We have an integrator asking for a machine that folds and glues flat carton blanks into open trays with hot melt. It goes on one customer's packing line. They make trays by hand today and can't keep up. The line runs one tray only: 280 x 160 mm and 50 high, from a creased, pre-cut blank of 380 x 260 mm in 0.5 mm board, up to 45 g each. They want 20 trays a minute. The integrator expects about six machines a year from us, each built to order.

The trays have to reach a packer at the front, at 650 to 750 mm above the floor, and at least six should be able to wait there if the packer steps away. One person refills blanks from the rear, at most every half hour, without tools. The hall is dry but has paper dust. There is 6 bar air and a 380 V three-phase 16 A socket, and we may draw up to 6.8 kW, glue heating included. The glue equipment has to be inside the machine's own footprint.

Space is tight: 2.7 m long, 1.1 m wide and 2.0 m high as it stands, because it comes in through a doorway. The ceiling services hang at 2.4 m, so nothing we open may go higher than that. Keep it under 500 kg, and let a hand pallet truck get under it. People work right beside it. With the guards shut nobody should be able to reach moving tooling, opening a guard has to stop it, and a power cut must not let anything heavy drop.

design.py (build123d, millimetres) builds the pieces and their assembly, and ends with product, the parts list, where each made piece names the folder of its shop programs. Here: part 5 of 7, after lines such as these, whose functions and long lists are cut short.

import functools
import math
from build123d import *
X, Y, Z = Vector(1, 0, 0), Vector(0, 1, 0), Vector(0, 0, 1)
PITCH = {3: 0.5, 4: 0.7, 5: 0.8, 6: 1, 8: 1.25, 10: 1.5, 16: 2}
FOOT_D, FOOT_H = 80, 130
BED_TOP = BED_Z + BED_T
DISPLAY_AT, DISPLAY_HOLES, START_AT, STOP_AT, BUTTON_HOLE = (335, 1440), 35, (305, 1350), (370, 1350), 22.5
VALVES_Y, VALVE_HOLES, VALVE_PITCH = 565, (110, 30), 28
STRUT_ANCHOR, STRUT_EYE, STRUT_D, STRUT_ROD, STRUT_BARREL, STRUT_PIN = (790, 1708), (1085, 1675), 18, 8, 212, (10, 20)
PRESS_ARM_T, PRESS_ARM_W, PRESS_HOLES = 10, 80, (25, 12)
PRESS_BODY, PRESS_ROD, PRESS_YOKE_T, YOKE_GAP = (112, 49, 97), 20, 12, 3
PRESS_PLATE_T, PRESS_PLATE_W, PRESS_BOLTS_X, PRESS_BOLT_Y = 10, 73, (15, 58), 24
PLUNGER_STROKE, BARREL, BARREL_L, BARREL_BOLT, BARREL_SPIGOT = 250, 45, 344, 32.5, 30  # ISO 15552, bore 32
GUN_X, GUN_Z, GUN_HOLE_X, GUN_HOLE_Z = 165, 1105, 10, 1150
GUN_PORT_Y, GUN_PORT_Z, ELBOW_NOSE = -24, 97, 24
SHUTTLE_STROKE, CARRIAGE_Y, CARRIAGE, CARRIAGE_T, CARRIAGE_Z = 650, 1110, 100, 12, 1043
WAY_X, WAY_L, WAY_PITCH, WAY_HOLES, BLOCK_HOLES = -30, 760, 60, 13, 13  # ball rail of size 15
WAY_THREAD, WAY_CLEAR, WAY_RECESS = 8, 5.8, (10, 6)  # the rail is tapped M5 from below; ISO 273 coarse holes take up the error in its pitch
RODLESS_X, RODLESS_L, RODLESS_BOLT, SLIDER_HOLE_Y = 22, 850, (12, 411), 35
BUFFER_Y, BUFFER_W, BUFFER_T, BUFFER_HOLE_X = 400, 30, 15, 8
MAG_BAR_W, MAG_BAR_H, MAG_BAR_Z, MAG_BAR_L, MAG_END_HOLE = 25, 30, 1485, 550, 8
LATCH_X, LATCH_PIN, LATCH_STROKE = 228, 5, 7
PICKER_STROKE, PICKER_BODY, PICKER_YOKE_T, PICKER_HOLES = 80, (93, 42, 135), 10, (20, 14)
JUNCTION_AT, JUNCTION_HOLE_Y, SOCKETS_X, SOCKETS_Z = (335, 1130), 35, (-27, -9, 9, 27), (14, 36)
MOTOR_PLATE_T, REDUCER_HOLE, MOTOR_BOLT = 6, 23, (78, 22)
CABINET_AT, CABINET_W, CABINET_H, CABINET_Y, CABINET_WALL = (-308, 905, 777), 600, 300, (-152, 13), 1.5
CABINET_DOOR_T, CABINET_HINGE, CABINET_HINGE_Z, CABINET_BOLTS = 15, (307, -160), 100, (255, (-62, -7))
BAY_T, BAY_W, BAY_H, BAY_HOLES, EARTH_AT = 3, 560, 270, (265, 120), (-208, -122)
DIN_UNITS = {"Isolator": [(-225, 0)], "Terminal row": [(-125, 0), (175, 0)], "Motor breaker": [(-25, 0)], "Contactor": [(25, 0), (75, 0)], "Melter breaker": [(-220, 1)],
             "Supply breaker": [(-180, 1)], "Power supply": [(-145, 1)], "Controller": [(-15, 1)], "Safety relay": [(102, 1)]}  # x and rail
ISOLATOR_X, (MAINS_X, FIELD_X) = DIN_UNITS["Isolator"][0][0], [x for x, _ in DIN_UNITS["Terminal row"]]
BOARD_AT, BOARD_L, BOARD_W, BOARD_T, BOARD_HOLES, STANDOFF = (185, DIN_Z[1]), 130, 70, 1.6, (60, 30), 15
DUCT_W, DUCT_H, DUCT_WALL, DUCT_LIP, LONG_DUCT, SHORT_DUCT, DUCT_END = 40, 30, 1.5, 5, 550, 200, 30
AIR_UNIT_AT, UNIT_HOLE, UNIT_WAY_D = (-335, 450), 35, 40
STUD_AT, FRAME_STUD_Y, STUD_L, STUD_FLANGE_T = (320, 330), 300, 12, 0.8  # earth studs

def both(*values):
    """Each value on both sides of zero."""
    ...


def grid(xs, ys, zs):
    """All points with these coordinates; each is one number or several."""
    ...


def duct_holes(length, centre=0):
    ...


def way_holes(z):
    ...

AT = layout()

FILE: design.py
# Screws in the moving bodies, the die and the buffers are set with threadlocker, and the threads of the cup stems with sealant
STANDARD = {name: kind for kind, names in {
    "ISO4762 M3x6": ["Board screw"],
    "ISO4762 M3x16": ["Photocell screw"],
    "ISO4762 M4x12": ["Cell bracket screw"],
    "ISO4762 M4x16": ["Ball block screw", "Bracket screw"],
    "ISO4762 M4x30": ["Venturi screw"],
    "ISO4762 M4x35": ["Nip guard screw"],
    "ISO4762 M5x12": ["Top bar screw", "Stop screw", "Door stop screw", "Hatch switch screw"],
    "ISO4762 M5x16": ["Hanger screw", "Gun screw", "Lip screw", "Handle screw", "Target screw", "Hatch screw", "Lid switch screw"],
    "ISO4762 M5x20": ["Junction screw", "Housing screw", "Shuttle cylinder screw", "Coupling screw", "Buffer screw", "Lid handle screw", "Switch screw"],
    "ISO4762 M5x30": ["Ball rail screw"],
    "ISO4762 M6x12": ["Floor screw"],
    "ISO4762 M6x16": ["Melter screw", "Torque screw", "Cup plate screw"],
    "ISO4762 M6x20": ["Bed screw", "Press plate screw", "Press cylinder screw", "Pad screw", "Guide rod screw", "Gun bar screw", "Riser screw", "Corner screw"],
    "ISO4762 M6x25": ["Gusset back screw", "Rail post screw", "Rail screw", "Sill post screw"],
    "ISO4762 M6x30": ["Wall screw"],
    "ISO4762 M6x35": ["Holder screw", "Gusset foot screw", "Magazine post screw", "Gate post screw"],
    "ISO4762 M6x40": ["Barrel screw", "Side bar screw"],
    "ISO4762 M6x60": ["Long rail screw"],
    "ISO4762 M6x70": ["Cabinet screw"],
    "ISO4762 M8x25": ["Pillar foot screw", "Corner pillar screw"],
    "ISO4762 M8x30": ["Base screw"],
    "ISO4762 M8x40": ["Die bar screw"],
    "ISO4762 M8x45": ["Block screw", "Pillar top screw"],
    "ISO4762 M8x55": ["Head screw"],
    "ISO4762 M8x60": ["Gate screw"],
    "ISO4762 M8x70": ["Conveyor screw"],
    "ISO4762 M10x55": ["Arm screw", "Bridge screw"],
    "ISO7380 M4x6": ["Front panel screw", "Mid panel screw", "Rear panel screw", "DIN rail screw", "Earth screw", "Long duct screw"],
    "ISO7380 M4x8": ["Stripper screw", "Catcher screw", "Short duct screw"],
    "ISO7380 M4x10": ["Roof screw", "End stop screw"],
    "ISO7380 M4x12": ["Display screw"],
    "ISO7380 M4x20": ["Side panel screw"],
    "ISO7380 M5x12": ["Unit screw", "Hood foot screw"],
    "ISO7380 M5x16": ["Pusher screw", "Valve screw", "Roof arm screw", "Lid screw", "Back screw"],
    "ISO7380 M5x20": ["Hood screw", "Rib screw"],
    "ISO7380 M6x10": ["Bay screw"],
    "ISO7380 M6x16": ["Post screw", "Cross rail screw", "Side rail screw", "Stile screw"],
    "ISO10642 M4x10": ["Slider screw"],
    "ISO10642 M4x12": ["Pin screw"],
    "ISO10642 M5x12": ["Roof leaf screw"],
    "ISO10642 M5x16": ["Post leaf screw", "Door leaf screw"],
    "ISO10642 M5x20": ["Anvil screw"],
    "ISO10642 M5x25": ["Folder screw", "Lid leaf screw"],
    "ISO10642 M6x16": ["Reducer screw"],
    "ISO10642 M6x20": ["Deck screw", "Press arm screw", "Slide bar screw", "Picker screw"],
    "ISO10642 M6x30": ["Side plate screw"],
    "ISO10642 M6x35": ["Sill screw"],
    "ISO4017 M6x45": ["Jack screw"],
    "ISO4026 M5x12": ["Set screw"],
    "TAPPING 3.5x13": ["Shelf screw"],
    "STUD M4x15": ["Drop guide stud"],
    "ISO4032 M4": ["Drop guide nut"],
    "ISO4032 M5": ["Earth nut"],
    "ISO4032 M6": ["Jack nut"],
    "ISO4032 M8": ["Block nut"],
    "ISO7040 M5": ["Hood nut", "Hatch nut"],
    "ISO7040 M8": ["Conveyor nut"],
    "ISO4035 M10x1": ["Absorber nut"],
    "ISO4035 M10x1.25": ["Rod nut"],
    "ISO4035 M16": ["Foot nut"],
    "ISO7089 M5": ["Stop washer", "Lip washer", "Hood washer", "Hood foot washer", "Lid washer", "Back washer"],
    "ISO7089 M6": ["Holder washer"],
    "ISO2338 5x40": ["Cabinet pin"],
    "ISO2338 8x24": ["Dowel"],
}.items() for name in names}

PALE, ORANGE, BLACK, ALUMINIUM, STAINLESS = "#dcded6 paint", "#d9660a paint", "#17171a paint", "aluminium", "stainless steel"
MADE = {
    ("mild steel S235", PALE): ["Front leg", "Rear leg", "Leg plate", "Sill", "Cross rail", "Mid post", "Post cap", "Step rail", "Side rail", "Deck rail", "Bed beam", "Upright", "Bridge", "Top bar",
                                "Roof arm", "Frame sleeve", "Deck sleeve", "Thread boss", "Conveyor beam", "Beam sleeve", "Conveyor tie", "Foot lug", "Jack lug"],
    ("mild steel S235", "blackened steel"): ["Cantilever arm", "Die bar", "Die finger", "Press plate", "Press arm", "Back plate", "Gusset", "Gun hanger", "Torque plate"],
    ("steel DC01", ORANGE): ["Front panel", "Mid panel", "Rear panel", "Fill hatch", "Lower side panel", "Upper side panel", "Cabinet panel", "Motor collar"],
    ("steel DC01", "#7a3512 paint"): ["Drop guide"],  # the brown is a PTFE coat
    ("galvanised steel DX51D", "zinc steel"): ["Floor plate", "Bay plate"],
    ("steel C45", "zinc steel"): ["Idler roller", "Drive roller"],
    ("steel C45", "blackened steel"): ["Pusher"],
    ("stainless spring steel 301", STAINLESS): ["Stripper"],
    ("stainless steel 304", STAINLESS): ["Glue catcher", "Blank rail", "Edge guide", "Hold down", "Blank stop", "Slide bar", "Stack lip", "Tray guide", "End stop", "Die shim"],
    ("stainless steel 303", STAINLESS): ["Guide pin", "Gate bush"],
    ("aluminium 6063-T6", "anodised aluminium"): ["Front post", "Rear post", "Guard cross rail", "Guard side rail", "Door rail", "Door stile"],
    ("aluminium 6061-T6", ALUMINIUM): ["Panel spacer", "Bed", "Slider bed", "Guide bracket", "Wall plate", "Side holder", "Side plate", "Corner folder", "Plunger head", "Rail post", "Rail spacer",
                                       "Riser", "Carriage", "Buffer block", "Pillar", "Gate pillar", "Sill post", "Cup plate", "Cup stem", "Cell bracket", "Cabinet spacer", "Door stop",
                                       "Lid rib", "Hinge bar", "Lid rail"],
    ("aluminium 6061-T6", "#17171a anodised"): ["End block", "Drive block", "Press pad", "Base plate", "Bush housing", "Yoke", "Gun bar", "Magazine cross bar", "Magazine side bar", "Magazine post",
                                                "Corner plate", "Magazine gate", "Gate post", "Magazine sill"],
    ("aluminium 5052-H32", ALUMINIUM): ["Shelf"],
    ("aluminium 5052-H32", ORANGE): ["Roof"],
    ("plywood", "teak"): ["Deck"],
    ("phenolic laminate", "#b4501a plastic"): ["Anvil"],
    ("acetal (POM)", "#2a6ab8 plastic"): ["Nip guard"],
    ("PC", "clear"): ["Door pane", "Right pane", "Left pane", "Roof pane"],
    ("acrylic", "clear"): ["Right hood side", "Left hood side", "Hood back", "Lid"],
    ("FR4", "green plastic"): ["Valve board"],
}


def threads(d, points, way, length, pitch=None, male=False):
    return [{"male": male, "d": d, "pitch": pitch or PITCH[d], "from": point, "to": Vector(point) + way * length} for point in points]


def unit(name, finish, material, grams, thread_list=None, **more):
    return {"bought": name, "finish": finish, "material": material, "grams": grams, **({"threads": thread_list} if thread_list else {}), **more}


ORIGIN = [(0, 0, 0)]
GEARMOTOR = "worm gear motor 30:1, size 30, 380 V 90 W 1400 rpm"
PLUNGER = "ISO 15552 air cylinder 32 x 250 with 39 mm rod extension, cushions, throttles, a piloted check valve with hand bleed on each port and two 24 V reed switches"
SHUTTLE = "rodless air cylinder 25 x 650 with floating bracket, throttles and two 24 V reed switches"
PICKER = "guided air cylinder 25 x 80 with throttles and two 24 V reed switches"
PRESS = "guided air cylinder 32 x 25 with 20 mm rods in long plain bearings, for 20 N m, with throttles and a 24 V reed switch"
ROLLER_BEARING = "self-aligning ball bearing 2202-2RS, 15 x 35 x 14"
STRUT = "gas strut 8/18 with eyes, 300 N, 395 long"
LATCH = "sprung indexing plunger M10 x 1, pin 5"
DISPLAY = "operator panel 24 V 3 W"
SLOT_NUT = unit("T-slot nut M5 for a 6 mm slot", "zinc steel", "steel", 5, threads(5, [(0, 0, -0.5)], -Z, 7))
STRUT_SCREW = unit("shoulder screw ISO 7379 10 x 20, M8", "blackened steel", "steel", 26, threads(8, [(0, 0, -STRUT_PIN[1])], -Z, 13, male=True))
HEAVY_M8 = unit("heavy washer DIN 7349 for M8", "zinc steel", "steel", 9)
HINGE = "zinc hinge 58 x 38"
BOUGHT = {
    "Foot": unit("levelling foot M16, pad 80", "chrome", "steel", 480, threads(16, [(0, 0, FOOT_H)], -Z, 100, male=True)),
    "Thumb screw": unit("knurled thumb screw DIN 464 M4x8", "blackened steel", "steel", 8, threads(4, ORIGIN, -Z, 8, male=True)),
    "Shuttle cylinder washer": unit("heavy washer DIN 7349 for M5", "zinc steel", "steel", 2.4),
    "Rail washer": unit("heavy washer DIN 7349 for M6", "zinc steel", "steel", 5),
    **dict.fromkeys(["Die bar washer", "Gate washer", "Strut washer"], HEAVY_M8),
    "Thrust washer": unit("plastic thrust washer 14 x 26 x 1", "black plastic", "acetal (POM)", 1),
    "Set pin": unit("pull dowel ISO 8735 6 x 32", "steel", "steel", 6),
    "Gate latch": unit(LATCH, "blackened steel", "steel", 18, threads(10, ORIGIN, -Z, MAG_BAR_H - 1, 1, True)),
    "Latch pin": unit(LATCH, "black plastic", "steel", 12),
    "Strut barrel": unit(STRUT, BLACK, "steel", 160),
    "Strut rod": unit(STRUT, "chrome", "steel", 100),
    **dict.fromkeys(["Anchor screw", "Strut screw"], STRUT_SCREW),
    "Gland": unit("cable gland M25", "black plastic", "PA6", 18, threads(25, ORIGIN, -Z, 11, 1.5, True)),
    "Gland nut": unit("gland lock nut M25", "black plastic", "PA6", 4, threads(25, ORIGIN, Z, 6, 1.5)),
    "Melter": unit("hot-melt unit 4 l with pump, pump enable input and pressure dump valve, 380 V 5500 W, with thermostat and thermal cut-out", "#3a4a6a paint", "steel", 40000),
    "Glue gun": unit("hot-melt gun 230 V 180 W with insulating mount, thermostat and thermal cut-out", ALUMINIUM, "aluminium", 650, threads(5, grid(both(GUN_HOLE_X), 0, GUN_HOLE_Z - GUN_Z), -Y, 12)
                     + threads(14, [(0, GUN_PORT_Y, GUN_PORT_Z)], -Z, 14, 1.5)),
    "Hose elbow": unit("in-line glue filter with swivel elbow and insulating cuff", "black rubber", "steel", 180, threads(14, ORIGIN, -Z, 12, 1.5, True)),
    "Cabinet case": unit("steel control cabinet 600 x 300 x 180, IP54, with rivet nuts", "#d0d2cc paint", "steel", 6200,
                         threads(6, grid(both(BAY_HOLES[0]), BAY_T, both(BAY_HOLES[1])), Y, 8.5) + threads(6, grid(both(CABINET_BOLTS[0]), CABINET_BOLTS[1], CABINET_H / 2), -Z, 12)
                         + threads(4, grid(FIELD_X, CABINET_Y[1], duct_holes(SHORT_DUCT)), -Y, 7)),
    "Cabinet door": unit("control cabinet door 600 x 300 with gasket and quarter-turn lock", "#d0d2cc paint", "steel", 2600),
    "Cable entry": unit("membrane cable entry plate for 16 cables, IP54", "grey rubber", "rubber", 25),
    "Long duct": unit("open cable duct 40 x 30, 550 long", "light grey plastic", "PVC", 125),
    "Short duct": unit("open cable duct 40 x 30, 200 long", "light grey plastic", "PVC", 45),
    "Isolator": unit("rail-mounted isolator 380 V 25 A with door shaft", "light grey plastic", "PA6", 250),
    "Isolator handle": unit("lockable door handle for an isolator", "#d8c020 plastic", "PC", 70, threads(22, ORIGIN, -Z, 14, 1, True)),
    "Air unit": unit("air service unit G1/2 with lockable valve, filter regulator, 24 V soft-start and dump valve and pressure switch", "dark grey plastic", "aluminium", 1500, threads(5, grid(0, 0, both(UNIT_HOLE)), Y, 12)),
    "Valve manifold": unit("manifold of six 5/2 solenoid valves, one with a sandwich regulator, and a 5/3 with vented centre, 24 V 1 W", "#2a2d33 plastic", "aluminium", 2200, threads(5, grid(both(VALVE_HOLES[0]), both(VALVE_HOLES[1]), 0), -Z, 13)),
    "Junction box": unit("sensor junction box 24 V with eight M12 sockets", "#7a3512 plastic", "PC", 300, threads(5, grid(0, both(JUNCTION_HOLE_Y), 0), Z, 12)),
    "Grommet": unit("rubber grommet for a 13 hole", "black rubber", "rubber", 1),
    "Bed grommet": unit("rubber grommet for a 50 hole in 10 plate", "black rubber", "rubber", 10),

    "Earth stud": unit("weld stud ISO 13918 PT M5x12", "copper", "steel", 2, threads(5, [(0, 0, STUD_L)], -Z, STUD_L - STUD_FLANGE_T, male=True)),
    "DIN rail": unit("top-hat rail 35 x 7.5, 520 long", "zinc steel", "steel", 170),
    "Melter breaker": unit("circuit breaker 380 V C13, three poles", "light grey plastic", "PA6", 360),
    "Supply breaker": unit("circuit breaker 230 V C2, one pole", "light grey plastic", "PA6", 120),
    "Motor breaker": unit("motor circuit breaker 380 V 0.4 A", "light grey plastic", "PA6", 280),
    "Contactor": unit("contactor 380 V 9 A with mirror contact, coil 24 V", "dark grey plastic", "PA6", 480),
    "Power supply": unit("power supply 24 V 5 A", ALUMINIUM, "aluminium", 600),
    "Controller": unit("programmable controller 24 V, 24 inputs and 16 outputs", "dark grey plastic", "PC", 550),
    "Safety relay": unit("two-channel safety relay 24 V with monitored reset and four contacts", "yellow plastic", "PC", 200),
    "Terminal row": unit("row of rail terminals with earth terminal", "grey plastic", "PA6", 250),
    "Standoff": unit("hexagon spacer M3 x 15, male and female", "brass", "brass", 2, threads(3, ORIGIN, -Z, 5, male=True) + threads(3, [(0, 0, STANDOFF)], -Z, 7)),
    "Inner ring": unit(ROLLER_BEARING, "steel", "steel", 18),
    "Outer ring": unit(ROLLER_BEARING, "steel", "steel", 42),
    "Key": unit("parallel key DIN 6885 5 x 5 x 30", "steel", "steel", 6),
    "Gearmotor": unit(GEARMOTOR, "#8d949c paint", "aluminium", 4200, threads(6, grid(0, both(REDUCER_HOLE), both(REDUCER_HOLE)), X, 12)),
    "Gearmotor output": unit(GEARMOTOR, "steel", "steel", 350),
    "Belt": unit("polyurethane conveyor belt 290 x 1.5, 3070 long, with a spiral lace", "#8e9ab4 rubber", "rubber", 1500),
    "Press cylinder": unit(PRESS, BLACK, "aluminium", 1100, threads(6, grid(both(PRESS_BOLT_Y), PRESS_BODY[1] / 2, [-x for x in PRESS_BOLTS_X]), -Y, 13)),
    "Press yoke": unit(PRESS, "steel", "steel", 900, threads(6, grid(both(PRESS_HOLES[0]), both(PRESS_HOLES[1]), YOKE_GAP), Z, PRESS_YOKE_T)),
    "Picker cylinder": unit(PICKER, ALUMINIUM, "aluminium", 1050, threads(6, grid(both(PICKER_HOLES[0]), both(PICKER_HOLES[1]), -PICKER_BODY[2]), Z, 13)),
    "Picker yoke": unit(PICKER, "steel", "steel", 750, threads(6, grid(both(PICKER_HOLES[0]), both(PICKER_HOLES[1]), YOKE_GAP), Z, PICKER_YOKE_T)),
    "Plunger cylinder": unit(PLUNGER, "#dfe2e6 paint", "aluminium", 950, threads(6, grid(both(BARREL_BOLT / 2), both(BARREL_BOLT / 2), 0), Z, 17)),
    "Piston rod": unit(PLUNGER, "chrome", "steel", 400, threads(10, [(0, 0, -15)], Z, 22, 1.25, True)),
    "Guide rod": unit("ground linear shaft 12 h6 x 460, 60 HRC, one end tapped M6", "chrome", "steel", 405, threads(6, ORIGIN, Z, 17)),
    "Linear bush": unit("linear ball bush LM12UU 12 x 21 x 30", "steel", "steel", 32),
    "Shuttle cylinder": unit(SHUTTLE, ALUMINIUM, "aluminium", 1750, threads(5, grid(both(RODLESS_BOLT[0]), both(RODLESS_BOLT[1]), 0), Z, 12)),
    "Shuttle slider": unit(SHUTTLE, "dark grey paint", "aluminium", 320, threads(5, grid(0, both(SLIDER_HOLE_Y), CARRIAGE_Z - BED_TOP), -Z, 11)),
    "Ball rail": unit("profile rail HGR15T, tapped from below, 760 long", "steel", "steel", 1100, threads(5, way_holes(0), Z, WAY_THREAD)),
    "Ball block": unit("ball guide block HGH15CA", "steel", "steel", 180, threads(4, grid(both(BLOCK_HOLES), both(BLOCK_HOLES), 28), -Z, 6)),
    "Shock absorber": unit("shock absorber M10 x 1, 8 stroke", "blackened steel", "steel", 25, threads(10, [(0, 0, 6)], Z, 50, 1, True)),
    "Stem fitting": unit("push-in fitting M10 for 4 mm tube", "nickel", "brass", 20, threads(10, ORIGIN, -Z, 20, male=True)),
    "Cup holder": unit("sprung suction cup holder M10 with barbed nipple, 10 stroke", "brass", "brass", 45, threads(10, ORIGIN, -Z, 12, male=True)),
    "Cup": unit("bellows suction cup 40", "black rubber", "rubber NBR", 7),
    "Venturi": unit("vacuum ejector with silencer, blow-off reservoir and 24 V vacuum switch", "black plastic", "aluminium", 80),
    "Photocell": unit("diffuse photocell 24 V with background suppression", "black plastic", "PBT", 20),
    **{f"{name} reed switch": unit(cylinder, "black plastic", "PA6", 3) for name, cylinder in (("Plunger", PLUNGER), ("Shuttle", SHUTTLE), ("Picker", PICKER), ("Press", PRESS))},
    "End cap": unit("end cap with ribbed peg for 30 x 30 profile", "black plastic", "PA6", 3),
    "Hinge post leaf": unit("profile hinge 58 x 38", "black plastic", "PA6-GF30", 14),
    "Hinge door leaf": unit("profile hinge 58 x 38", "black plastic", "PA6-GF30", 10),
    "Hinge roof leaf": unit(HINGE, BLACK, "zinc", 60),
    "Hinge lid leaf": unit(HINGE, BLACK, "zinc", 50),
    "Handle": unit("bow handle, 100 centres", "black plastic", "PA6-GF30", 50),
    "Guard switch": unit("coded guard switch 24 V with magnetic catch", "dark grey plastic", "PBT", 45),
    "Switch target": unit("coded magnet for a guard switch", "dark grey plastic", "PBT", 25),
    **dict.fromkeys(["Post slot nut", "Stile slot nut", "Handle slot nut", "Target slot nut", "Stop slot nut", "Rail slot nut"], SLOT_NUT),
    "Display case": unit(DISPLAY, "white plastic", "PC", 180, threads(4, grid(both(DISPLAY_HOLES), both(DISPLAY_HOLES), 0), Z, 9)),
    "Display face": unit(DISPLAY, "#4a5a78 plastic", "PC", 20),
    "Start button": unit("lit push button 22, 24 V", "#10b070 plastic", "PC", 20, threads(22, ORIGIN, -Z, 18, 1, True)),
    "Stop button": unit("latching emergency stop button 22 with two contacts, 24 V", "#c0281e plastic", "PC", 40, threads(22, ORIGIN, -Z, 18, 1, True)),
    **dict.fromkeys(["Ring nut", "Handle nut"], unit("ring nut M22 x 1", "black plastic", "PA6", 3, threads(22, ORIGIN, Z, 8, 1))),
    "Mains plug": unit("five-pin mains plug IEC 60309, 380 V 16 A", "#c0281e plastic", "PA6", 180),
    "Beam plug": unit("ribbed plug for 70 x 25 tube", "black plastic", "LDPE", 8),
    "Tray": unit("carton tray 280 x 160 x 50", "#2438b0 paint", "card", 35, inside="#f0eee4 paint", prop=True),
    "Blank stack": unit("stack of carton blanks 380 x 260", "#f0eee4 paint", "card", 10000, prop=True),
}
BRIGHT_SCREWS = ["Post leaf screw", "Door leaf screw", "Bracket screw", "Hood screw", "Hood foot screw", "Lid screw", "Back screw", "Pin screw", "Drop guide stud", "Drop guide nut", "End stop screw"]
# These clamp too little metal to stay tight by their stretch, and are ordered with a dry polyamide patch (DIN 267-28), which spares the panes
PATCHED_SCREWS = ["Front panel screw", "Mid panel screw", "Rear panel screw", "Floor screw", "Unit screw", "Bay screw", "DIN rail screw", "Stripper screw", "Catcher screw",
                  "Top bar screw", "Door stop screw", "Post screw", "Cross rail screw", "Side rail screw", "Stile screw"]
MORE = {"Stripper": {"flexible": True}, "Buffer block": {"threads": threads(10, [(0, -BUFFER_T / 2, CARRIAGE_Z + CARRIAGE_T / 2 - BED_TOP)], Y, BUFFER_T, 1)},
        "Magazine gate": {"threads": threads(10, [(-LATCH_X, 0, -MAG_BAR_H / 2)], Z, MAG_BAR_H, 1)}}


def copies(name, k=0, of=1):
    """The names of a piece's copies, or of the k-th of so many equal shares of them."""
    count = len(AT[name]) // of
    return [f"{name}-{k * count + n + 1}" for n in range(count)]


def every(names, k=0, of=1):
    return [copy for name in names for copy in copies(name, k, of)]


def bodies():
    press = ["Press yoke", "Press arm", "Press arm screw", "Press pad", "Pad screw"]
    door = ["Door pane", "Door rail", "Door stile", "Stile screw", "Hinge door leaf", "Door leaf screw", "Stile slot nut", "Handle screw", "Handle slot nut", "Target screw", "Target slot nut"]
    doors = [every(door, k, 2) + copies("End cap")[4 * k:4 * k + 4] + [f"Handle-{k + 1}", f"Switch target-{k + 1}"] for k in (0, 1)]
    return {
        "frame": ["Sill-1"],
        "picker": every(["Picker yoke", "Cup plate", "Cup plate screw", "Cup stem", "Stem fitting", "Cup holder", "Cup", "Venturi", "Venturi screw"]),
        "shuttle": every(["Shuttle slider", "Ball block", "Carriage", "Ball block screw", "Coupling screw", "Pusher", "Pusher screw"]),
        "plunger": every(["Piston rod", "Rod nut", "Yoke", "Guide rod", "Guide rod screw", "Plunger head", "Dowel", "Head screw", "Anvil", "Anvil screw"]),
        "right press": every(press, 0, 2),
        "left press": every(press, 1, 2),
        "drive roller": every(["Drive roller", "Key", "Gearmotor output"]) + copies("Inner ring", 1, 2),
        "idler roller": copies("Idler roller") + copies("Inner ring", 0, 2),
        "right door": doors[0],
        "left door": doors[1],
        "lid": every(["Lid", "Hood back", "Lid rib", "Hinge bar", "Lid rail", "Rib screw", "Lid washer", "Lid screw", "Back washer", "Back screw", "Hinge lid leaf", "Lid leaf screw",
                      "Lid handle screw", "Strut screw"]) + copies("Lid switch screw", 1, 2) + ["Handle-3", "Switch target-3"],
        **{f"{side} {name.lower()}": [f"{name}-{k + 1}"] for k, side in enumerate(("right", "left")) for name in ("Strut barrel", "Strut rod")},
        "gate": every(["Magazine gate", "Gate post", "Gate post screw", "Gate latch"]),
        "latch": copies("Latch pin"),
        "cabinet door": every(["Cabinet door", "Isolator handle", "Handle nut"]),
    }


def bosses():
    """The two thread bosses of each rail that has them."""
    rails = every(["Cross rail", "Bed beam", "Deck rail"])
    return {rail: copies("Thread boss", k, len(rails)) for k, rail in enumerate(rails)}


def joins():
    welds = [(rail, boss) for rail, pair in bosses().items() for boss in pair]  # MIG
    welds += zip(["Sill-1", "Front panel-1", "Rear panel-1", *copies("Lower side panel")], copies("Earth stud"))  # by stud gun, before coating
    for k in (0, 1):
        sill, front, rear, post, step, cap, upright = (f"{name}-{k + 1}" for name in ("Sill", "Front leg", "Rear leg", "Mid post", "Step rail", "Post cap", "Upright"))
        welds += [(sill, other) for other in (front, rear, post, "Cross rail-2", "Cross rail-3")]
        welds += [(front, other) for other in (f"Leg plate-{k + 1}", step, "Cross rail-1", "Deck rail-1")]
        welds += [(rear, other) for other in (f"Leg plate-{k + 3}", "Cross rail-4", "Cross rail-6", *copies("Side rail", k, 2))]
        welds += [(post, other) for other in (cap, step, "Cross rail-5", "Bed beam-1", *copies("Side rail", k, 2))]
        welds += [(step, "Deck rail-2")] + [(upright, other) for other in ("Bed beam-1", "Bridge-1", "Top bar-1", f"Roof arm-{k + 1}")]
        welds += [(f"Conveyor beam-{k + 1}", other) for other in copies("Conveyor tie") + every(["Foot lug", "Jack lug", "Beam sleeve"], k, 2)]
        welds += [(upright, sleeve) for sleeve in copies("Frame sleeve", k, 4)] + [(f"Deck rail-{k + 1}", sleeve) for sleeve in copies("Deck sleeve", k, 2)]
    welds += [("Bridge-1", sleeve) for sleeve in copies("Frame sleeve", 1, 2)]
    rollers = 2 * copies("Idler roller") + 2 * copies("Drive roller")
    capped = [rail for rail in copies("Door rail") for _ in (0, 1)] + ["Front post-1", "Rear post-1", "Front post-2", "Rear post-2", *copies("Front post")]
    pressed = [("Outer ring-4", "Drive block-1"), *zip(copies("Inner ring"), rollers), *zip(copies("End cap"), capped), *zip(copies("Cup"), copies("Cup holder")),
               *[(dowel, "Plunger head-1") for dowel in copies("Dowel")], *[(plug, f"Conveyor beam-{k + 1}") for k in (0, 1) for plug in copies("Beam plug", k, 2)]]
    pressed += zip(copies("Set pin"), 2 * ["Cantilever arm-1"] + 2 * ["Cantilever arm-2"] + 2 * ["Back plate-1"])
    pressed += [(pin, "Cabinet case-1") for pin in copies("Cabinet pin")] + [(stud, f"Drop guide-{k + 1}") for k in (0, 1) for stud in copies("Drop guide stud", k, 2)]
    clipped = [(copy, f"DIN rail-{row + 1}") for name, points in DIN_UNITS.items() for copy, (_, row) in zip(copies(name), points)]
    resting = [(tray, "Belt-1") for tray in copies("Tray")] + [("Blank stack-1", lip) for lip in copies("Stack lip")]
    resting += [("Right pane-1", "Guard side rail-1"), ("Left pane-1", "Guard side rail-2"), ("Roof pane-1", "Guard cross rail-2"), ("Roof pane-1", "Guard cross rail-3")]  # in their slots
    resting += [("Belt-1", "Slider bed-1")]  # its tension on the crowned rollers keeps it in the middle
    return [[a, b, how] for how, pairs in (("weld", welds), ("press", pressed), ("snap", clipped), ("rests", resting)) for a, b in pairs]


# Order of assembly


def put(what, way, travel):
    """One step: all copies of a piece, or a list of copies."""
    return [{"put": copies(what) if isinstance(what, str) else what, "from": way, "travel": travel}]


def drive(name, k=0, of=1, travel=None, then=()):
    """Screws, nuts and the like, each along its own axis. then: the further moves that lead outside."""
    travel = travel or float((STANDARD[name].split("x") + [10])[1]) + 12
    ways = {}
    for copy in copies(name, k, of):
        axis = Plane(AT[name][int(copy.rpartition("-")[2]) - 1]).z_dir
        ways.setdefault(tuple(round(v) for v in axis), []).append(copy)
    if then:
        return [{"put": some, "path": [Vector(way) * travel, *then]} for way, some in ways.items()]
    return [step for way, some in ways.items() for step in put(some, way, travel)]


def from_below(name):
    """Screws under the bed, which come in through the open left side."""
    return drive(name, travel=90, then=[X * -900])


def group(name, steps, way, travel):
    return [{"group": name, "steps": steps}] + put(["@" + name], way, travel)


def twice(steps):
    """steps(k, side) for the right or rear one, then for the other."""
    return steps(0, 1) + steps(1, -1)


def half(name, k):
    return copies(name, k, 2)


def earth(k):
    return drive("Earth stud", k, 5, 20) + drive("Earth nut", k, 5)


def frame_steps():
    def rails(names, way, travel):
        return [step for name in names for step in group(name.lower(), put([name], Z, 20) + put(bosses()[name], Z, 30), way, travel)]

    cross = copies("Cross rail")
    steps = put(["Sill-1"], Z, 50) + earth(0) + rails(cross[1:3], -X, 50) + put(["Sill-2"], -X, 50) + put("Front leg", -Y, 50) + put("Rear leg", Y, 50) + put("Leg plate", -Z, 30)
    steps += rails(cross[:1], -Y, 60) + rails(cross[3:4], Y, 60) + put("Mid post", Z, 50) + put("Post cap", Z, 30) + rails(cross[4:5], -Y, 60) + rails(cross[5:], Z, 60)
    steps += twice(lambda k, side: put(half("Step rail", k) + half("Side rail", k), X * side, 60))
    steps += rails(copies("Deck rail"), Z, 60) + rails(["Bed beam-1"], Z, 100) + put("Upright", Z, 50) + put("Bridge", -Y, 60) + put("Top bar", Z, 60) + put("Roof arm", Y, 30)
    steps += drive("Frame sleeve", travel=50) + drive("Deck sleeve", travel=60)
    for k in range(4):
        steps += group(f"foot {k + 1}", put(copies("Foot", k, 4), Z, 20) + put(copies("Foot nut", k, 4), Z, 80), -Z, 70)
    return group("frame", steps, Z, 50)


def base_steps():
    steps = put("Floor plate", Y, 1300) + drive("Floor screw") + drive("Gland", 0, 2, 30) + drive("Gland nut", 0, 2, 20)
    steps += put(copies("Long duct")[:2] + ["Short duct-3"], Y, 850) + put(copies("Long duct screw")[:4], Y, 850) + drive("Short duct screw", 2, 4, 40)
    steps += put(["Guard switch-4"], Y, 60) + drive("Hatch switch screw") + put("Melter", Y, 400) + drive("Melter screw") + put("Mid panel", -Y, 30)
    return steps + [{"put": ["Deck-1"], "path": [(0, 0, 20), (0, -500, 0)]}] + drive("Deck screw") + drive("Mid panel screw")


def conveyor_steps():
    def guide(k, side):
        steps = put(half("Tray guide", k), Z, 20) + put(half("Guide pin", k), X * side, 20) + drive("Pin screw", k, 2)
        steps += group(f"drop guide {k + 1}", put(half("Drop guide", k), Z, 20) + put(half("Drop guide stud", k), X * -side, 25), X * -side, 30)
        return group(f"tray guide {k + 1}", steps + drive("Drop guide nut", k, 2), X * -side, 70)

    def bearing(k, way):
        return put(every(["Inner ring", "Outer ring"], k, 4), way, 100)

    def guarded(k, side, *seated):
        steps = [*put([every(["End block", "Drive block"])[k]], Z, 20), *seated, *put(copies("Nip guard", k, 4), X * -side, 20), *drive("Nip guard screw", k, 4)]
        return group(f"block {k + 1}", steps, X * side, 120)

    steps = put(["Conveyor beam-1"], Z, 20) + put("Conveyor tie", -X, 50) + put(["Conveyor beam-2"], -X, 50) + drive("Beam sleeve", travel=35) + drive("Beam plug", travel=20)
    steps += put(copies("Grommet")[:2], Z, 20) + put(["Grommet-3"], -Z, 20)
    steps += twice(lambda k, side: put(half("Foot lug", k) + half("Jack lug", k), X * side, 40))
    steps += group("idler roller", put("Idler roller", Z, 20) + bearing(0, X) + bearing(1, -X) + guarded(0, 1) + guarded(1, -1), -Y, 120)
    # The fixed bearing is pressed into its block first, and then on to the shaft by its inner ring
    steps += group("drive roller", put("Drive roller", Z, 20) + guarded(3, -1, *bearing(3, X)) + bearing(2, X) + guarded(2, 1), Y, 120)
    steps += drive("Block screw") + drive("Block nut")
    steps += twice(lambda k, side: group(f"jack {k + 1}", put(half("Jack screw", k), Y, 20) + put(half("Jack nut", k), -Y, 55), Y, 50))
    steps += put("Key", Z, 20)
    steps += group("belt drive", put(every(["Gearmotor", "Gearmotor output"]), Z, 20) + put("Torque plate", X, 20) + drive("Reducer screw"), -X, 80) + drive("Torque screw")
    steps += put("Slider bed", Z, 30) + drive("Slider screw") + [{"put": ["Belt-1"], "in_place": "threaded"}]
    steps += twice(lambda k, side: put(half("Guide bracket", k), X * side, 30)) + drive("Bracket screw")
    steps += twice(guide) + drive("Set screw") + put("End stop", -Y, 60) + drive("End stop screw")
    steps += put(half("Photocell", 0), X, 20) + drive("Photocell screw", 0, 2)
    steps = [{"group": "conveyor", "steps": steps}, {"put": ["@conveyor"], "path": [(0, 0, 230), (0, -500, 0)]}] + drive("Conveyor screw") + drive("Conveyor nut")
    return steps + put("Motor collar", -X, 150) + put("Shelf", Z, 40) + drive("Shelf screw")


def feeder_steps():
    """The shuttle cylinder finds its place as the carriage is run to each end of the ball rail, and is tightened then."""
    steps = put("Bed", Y, 900) + drive("Bed screw") + put("Bed grommet", Z, 30)
    steps += put(every(["Picker cylinder", "Picker yoke", "Picker reed switch"]), -Z, 50) + drive("Picker screw")
    steps += put("Cup plate", -Z, 30) + drive("Cup plate screw") + put("Venturi", -Z, 20) + drive("Venturi screw")
    steps += put("Cup stem", Z, 260) + drive("Stem fitting", travel=30) + drive("Cup holder", travel=25) + put("Cup", Z, 20)
    steps += group("shuttle track", put("Riser", Z, 30) + put("Ball rail", Z, 30) + drive("Ball rail screw"), Z, 30) + from_below("Riser screw") + put("Ball block", Y, 100)
    steps += put(every(["Shuttle cylinder", "Shuttle slider", "Shuttle reed switch"]), Z, 60)
    steps += put("Carriage", Z, 30) + drive("Ball block screw") + drive("Coupling screw") + twice(lambda k, side: put(half("Pusher", k), X * side, 20)) + drive("Pusher screw")
    steps += from_below("Shuttle cylinder washer") + from_below("Shuttle cylinder screw")
    steps += put("Buffer block", Z, 90) + from_below("Buffer screw") + drive("Shock absorber", travel=45) + drive("Absorber nut", travel=35)
    steps += put("Junction box", Z, 30) + from_below("Junction screw") + put(half("Short duct", 0), Z, 20) + drive("Short duct screw", 0, 2, 40)
    return steps + put(["Guard switch-3"], Z, 20) + drive("Lid switch screw", 0, 2)


def die_steps():
    def bar(k, side):
        steps = put(half("Die bar", k), Z, 20) + put(half("Stripper", k), Y * -side, 30) + drive("Stripper screw", k, 2)
        steps += put(half("Wall plate", k), Y * -side, 30) + put(half("Die finger", k), Y * -side, 30) + drive("Wall screw", k, 2)
        return steps + (put("Glue catcher", Y, 20) + drive("Catcher screw") if side > 0 else [])

    def holder(k, side):
        steps = put(half("Side holder", k), Z, 20) + put(half("Side plate", k) + half("Corner folder", k), X * -side, 30)
        return group(f"die side {k + 1}", steps + drive("Side plate screw", k, 2) + drive("Folder screw", k, 2), Z, 160)

    def press(k, side):
        steps = put(every(["Press cylinder", "Press yoke", "Press reed switch"], k, 2), Z, 20) + put(half("Press plate", k), Z, 20) + drive("Press cylinder screw", k, 2)
        steps += put(half("Press arm", k), X * -side, 20) + drive("Press arm screw", k, 2) + put(half("Press pad", k), X * -side, 20) + drive("Pad screw", k, 2)
        return group(f"press {k + 1}", steps, -Z, 50)

    steps = group("rear die bar", bar(0, 1), Z, 20) + holder(0, 1) + holder(1, -1) + group("front die bar", bar(1, -1), -Y, 60)
    steps += drive("Holder washer") + drive("Holder screw") + twice(press) + drive("Press plate screw")
    steps = twice(lambda k, side: put(half("Cantilever arm", k), X * side, 40)) + drive("Arm screw") + group("die", steps, -Y, 500)
    steps += put("Die shim", Z, 100) + drive("Die bar washer", travel=20) + drive("Die bar screw")
    return steps + put("Rail post", Z, 30) + from_below("Rail post screw") + put("Slide bar", Z, 30) + drive("Slide bar screw")


def rail_steps():
    """The die is set to the head and pinned first, and the rails are set to the die."""
    steps = drive("Set pin", travel=45) + put("Rail spacer", Z, 30)
    steps += [{"put": copies(name), "path": [Z * 2, Y * 1200]} for name in ("Blank rail", "Edge guide", "Hold down")]
    steps += drive("Rail washer", travel=20) + drive("Rail screw") + drive("Long rail screw")
    return steps + put("Blank stop", Z, 20) + drive("Stop washer") + drive("Stop screw")


def plunger_steps():
    steps = put("Base plate", Z, 20) + put("Gusset", Z, 20) + drive("Gusset foot screw") + put("Back plate", Y, 20) + drive("Base screw") + drive("Gusset back screw")
    steps += twice(lambda k, side: group(f"rod guide {k + 1}", put(half("Bush housing", k), Z, 20) + put(half("Linear bush", k)[:1], -Z, 70) + put(half("Linear bush", k)[1:], -Z, 40), Z, 20))
    steps += drive("Housing screw") + put(every(["Plunger cylinder", "Piston rod", "Plunger reed switch"]), Z, 100) + drive("Barrel screw")
    steps += put("Rod nut", -Z, 30) + put("Yoke", -Z, 30) + put("Guide rod", Z, 160) + drive("Guide rod screw")
    head = put("Plunger head", Z, 20) + put("Dowel", Z, 20) + twice(lambda k, side: put(half("Anvil", k), X * side, 20)) + drive("Anvil screw")
    steps += group("head", head, -Z, 30) + drive("Head screw")
    steps += put("Gun bar", Y, 20) + drive("Gun bar screw") + put("Gun hanger", -Y, 20) + drive("Hanger screw") + put("Glue gun", -Z, 40) + drive("Gun screw")
    steps += put("Hose elbow", Z, 30) + put("Cell bracket", -Z, 20) + drive("Cell bracket screw") + put(["Photocell-3"], Z, 20) + drive("Photocell screw", 2, 4)
    return [{"group": "plunger unit", "steps": steps}, {"put": ["@plunger unit"], "path": [(0, 0, 10), (0, -500, 0)]}] + drive("Bridge screw")


def magazine_steps():
    ring = put("Magazine cross bar", Z, 20) + put("Magazine side bar", Y, 20) + drive("Side bar screw") + put("Corner plate", -Z, 20) + drive("Corner screw")
    ring += put("Magazine post", -Z, 270) + drive("Magazine post screw") + put(["Photocell-4"], X, 20) + drive("Photocell screw", 3, 4)
    ring += put(copies("Stack lip")[:3], -Z, 20) + [step for name in ("Lip washer", "Lip screw") for step in put(copies(name)[:6], -Z, 28)]
    sill = put("Magazine sill", Z, 20) + put(["Stack lip-4"], -Z, 20) + drive("Lip washer", 3, 4) + drive("Lip screw", 3, 4)
    gate = put("Magazine gate", Z, 20) + put("Gate post", -Y, 20) + drive("Gate post screw") + put(every(["Gate latch", "Latch pin"]), Z, 45)
    steps = put(every(["Pillar", "Gate pillar", "Sill post"]), Z, 30) + from_below("Pillar foot screw") + from_below("Sill post screw")
    steps += group("sill", sill, Z, 30) + drive("Sill screw") + group("magazine", ring, Z, 400) + drive("Pillar top screw") + drive("Corner pillar screw")
    return steps + put("Gate bush", Z, 20) + put("Thrust washer", Z, 45) + group("gate", gate, Z, 350) + put("Gate washer", Z, 20) + drive("Gate screw")


def cabinet_steps():
    bay = put("Bay plate", -X, 20) + put("DIN rail", -X, 20) + drive("DIN rail screw") + drive("Earth screw")
    bay += put(every(DIN_UNITS), -X, 30) + drive("Standoff", travel=20) + put("Valve board", -X, 20) + drive("Board screw")
    door = put("Cabinet door", Z, 20) + put("Isolator handle", -X, 30) + drive("Handle nut", travel=30)
    case = put("Cabinet case", Z, 20) + put("Cable entry", -Z, 20) + put(["Short duct-4"], X, 20) + drive("Short duct screw", 3, 4, 40)
    case += group("bay", bay, -X, 200) + drive("Bay screw", travel=180)
    steps = [{"put": ["Long duct-3"], "path": [Y * 100, Z * -150, X * -900]}] + drive("Long duct screw", 2, 3, 100, [Z * -150, X * -900])
    steps += group("cabinet", case, -X, 250) + [{"put": copies("Cabinet spacer"), "path": [X * 120, Z * -100, X * 750]}] + drive("Cabinet screw")
    steps += drive("Gland", 1, 2, 100, [X * -200]) + drive("Gland nut", 1, 2, 20, [X * -200])
    return steps + group("cabinet door", door, -X, 40) + put("Cabinet pin", Z, 45)


def guard_steps():
    def rail(name, screw, k, of):
        return put(copies(name, k, of), Z, 20) + drive(screw, k, of)

    def door(k, side):
        stiles, rails = half("Door stile", k), half("Door rail", k)
        nuts = half("Stile slot nut", k) + half("Handle slot nut", k) + half("Target slot nut", k)
        steps = put(half("Door pane", k), Z, 20) + put(stiles[:1], X, 30) + put(stiles[1:], -X, 30) + put(nuts, Z, 700) + drive("Stile screw", k, 2)
        steps += put(rails, X, 420) + drive("End cap", 2 * k, 7, 15) + drive("End cap", 2 * k + 1, 7, 15)
        steps += put([f"Handle-{k + 1}"], -Y, 20) + drive("Handle screw", k, 2) + put([f"Switch target-{k + 1}"], Y, 20) + drive("Target screw", k, 2)
        steps += put(half("Hinge post leaf", k) + half("Hinge door leaf", k), -Y, 20) + drive("Door leaf screw", k, 2)
        return group(f"door {k + 1}", steps, -Y, 80)

    steps = drive("Post screw") + put("Front post", Z, 80) + put("Rear post", Z, 100) + put("Post slot nut", Z, 650)
    steps += group("sill rail", put(["Guard cross rail-1"], Z, 20) + put("Stop slot nut", X, 500) + drive("Cross rail screw", 0, 3), Z, 800)
    steps += twice(lambda k, side: group(f"side rail {k + 1}", rail("Guard side rail", "Side rail screw", k, 4), Z, 720))
    steps += put(every(["Right pane", "Left pane"]), Z, 700) + put(every(["Display case", "Display face"]), X, 20) + drive("Display screw")
    steps += put(every(["Start button", "Stop button"]), X, 30) + drive("Ring nut", travel=45)
    steps += put("Door stop", Y, 20) + drive("Door stop screw") + put(copies("Guard switch")[:2], Y, 20) + drive("Switch screw")
    top = put("Roof pane", Z, 20) + put(["Guard cross rail-2"], -Y, 30) + put(["Guard cross rail-3"], Y, 30) + put("Rail slot nut", X, 720)
    top += drive("Cross rail screw", 1, 3) + drive("Cross rail screw", 2, 3)
    top += twice(lambda k, side: group(f"top rail {k + 1}", rail("Guard side rail", "Side rail screw", k + 2, 4), X * side, 30))
    steps += group("guard top", top, Z, 50) + drive("Top bar screw", travel=60) + [step for k in (4, 5, 6) for step in drive("End cap", k, 7, 15)]
    return steps + twice(door) + drive("Post leaf screw")


def hood_steps():
    """The hood's back goes on last, so that the struts are reached from the rear."""
    steps = put("Right hood side", X, 80) + put("Left hood side", -X, 80)
    for name in ("Hood foot washer", "Hood foot screw"):
        steps += twice(lambda k, side: drive(name, k, 2, 120, [X * -60 * side, Y * 20, Z * 800]))
    steps += group("roof", put("Roof", Z, 20) + put("Valve manifold", -Z, 20) + drive("Valve screw"), Z, 80) + drive("Roof screw") + drive("Roof arm screw") + drive("Hood screw")
    for name in ("Hood washer", "Hood nut"):
        steps += twice(lambda k, side: drive(name, k, 2, 22, [Y * 320, X * -60 * side, Z * 200]))
    steps += put("Blank stack", Z, 600) + drive("Strut washer", travel=20, then=[Z * 200])
    lid = put(["Lid rib-1"], Z, 20) + put(every(["Hinge bar", "Lid rail"]), -X, 20) + put(["Lid rib-2"], -X, 20) + drive("Rib screw")
    lid += put(["Switch target-3"], -Z, 20) + drive("Lid switch screw", 1, 2)
    lid += twice(lambda k, side: put(every(["Strut barrel", "Strut rod"], k, 2), X * -side, 30)) + drive("Strut screw", travel=45)
    lid += put("Lid", Z, 100) + drive("Lid washer") + drive("Lid screw") + put(every(["Hinge roof leaf", "Hinge lid leaf"]), Z, 20) + drive("Lid leaf screw")
    steps += [{"group": "lid", "steps": lid}, {"put": ["@lid"], "path": [Y * 20, Z * 800]}]
    steps += drive("Roof leaf screw") + drive("Anchor screw", travel=45, then=[Y * 120, Z * -500, Y * 450])
    return steps + put("Hood back", Y, 20) + drive("Back washer") + drive("Back screw") + put(["Handle-3"], Y, 20) + drive("Lid handle screw")


def cover_steps():
    steps = group("front panel", put("Front panel", -Y, 20) + earth(1), -Y, 30) + drive("Front panel screw")
    steps += group("rear panel", put("Rear panel", Y, 20) + earth(2) + put("Air unit", Y, 20) + drive("Unit screw"), Y, 30) + drive("Rear panel screw")
    hatch = put("Fill hatch", Y, 20) + put(["Handle-4"], Y, 20) + put(["Switch target-4"], -Y, 20) + drive("Hatch screw") + drive("Hatch nut")
    steps += group("hatch", hatch, Y, 30) + drive("Thumb screw", travel=20) + drive("Panel spacer", travel=20)
    steps += twice(lambda k, side: group(f"side panel {k + 1}", put(half("Lower side panel", k), Z, 20) + earth(3 + k), X * side, 30))
    steps += put("Upper side panel", X, 30) + put("Cabinet panel", -X, 80)
    return steps + drive("Side panel screw") + put("Mains plug", Z, 80) + put("Tray", Z, 80)


def run(d, finish, *points):
    """A cable or tube through these corners, rounded as far as there is room. A point on a moving body starts with its name."""
    owners = [p[0] if isinstance(p[0], str) else "frame" for p in points]
    points = [Vector(*p[-3:]) for p in points]
    legs = [b - a for a, b in zip(points, points[1:])]
    rooms = [leg.length * (0.95 if k in (0, len(legs) - 1) else 0.49) for k, leg in enumerate(legs)]
    radius = 8 * d if d > 20 else 4 * d  # heated hoses are stiff
    through = [(owners[0], points[0], legs[0].normalized())]
    for k, (before, after) in enumerate(zip(legs, legs[1:])):
        cut = min(radius * math.tan(math.radians(before.get_angle(after)) / 2), rooms[k], rooms[k + 1])
        through += [(owners[k + 1], points[k + 1] + leg.normalized() * cut * side, leg.normalized()) for leg, side in ((before, -1), (after, 1))]
    return {"d": d, "finish": finish, "through": through + [(owners[-1], points[-1], legs[-1].normalized())]}
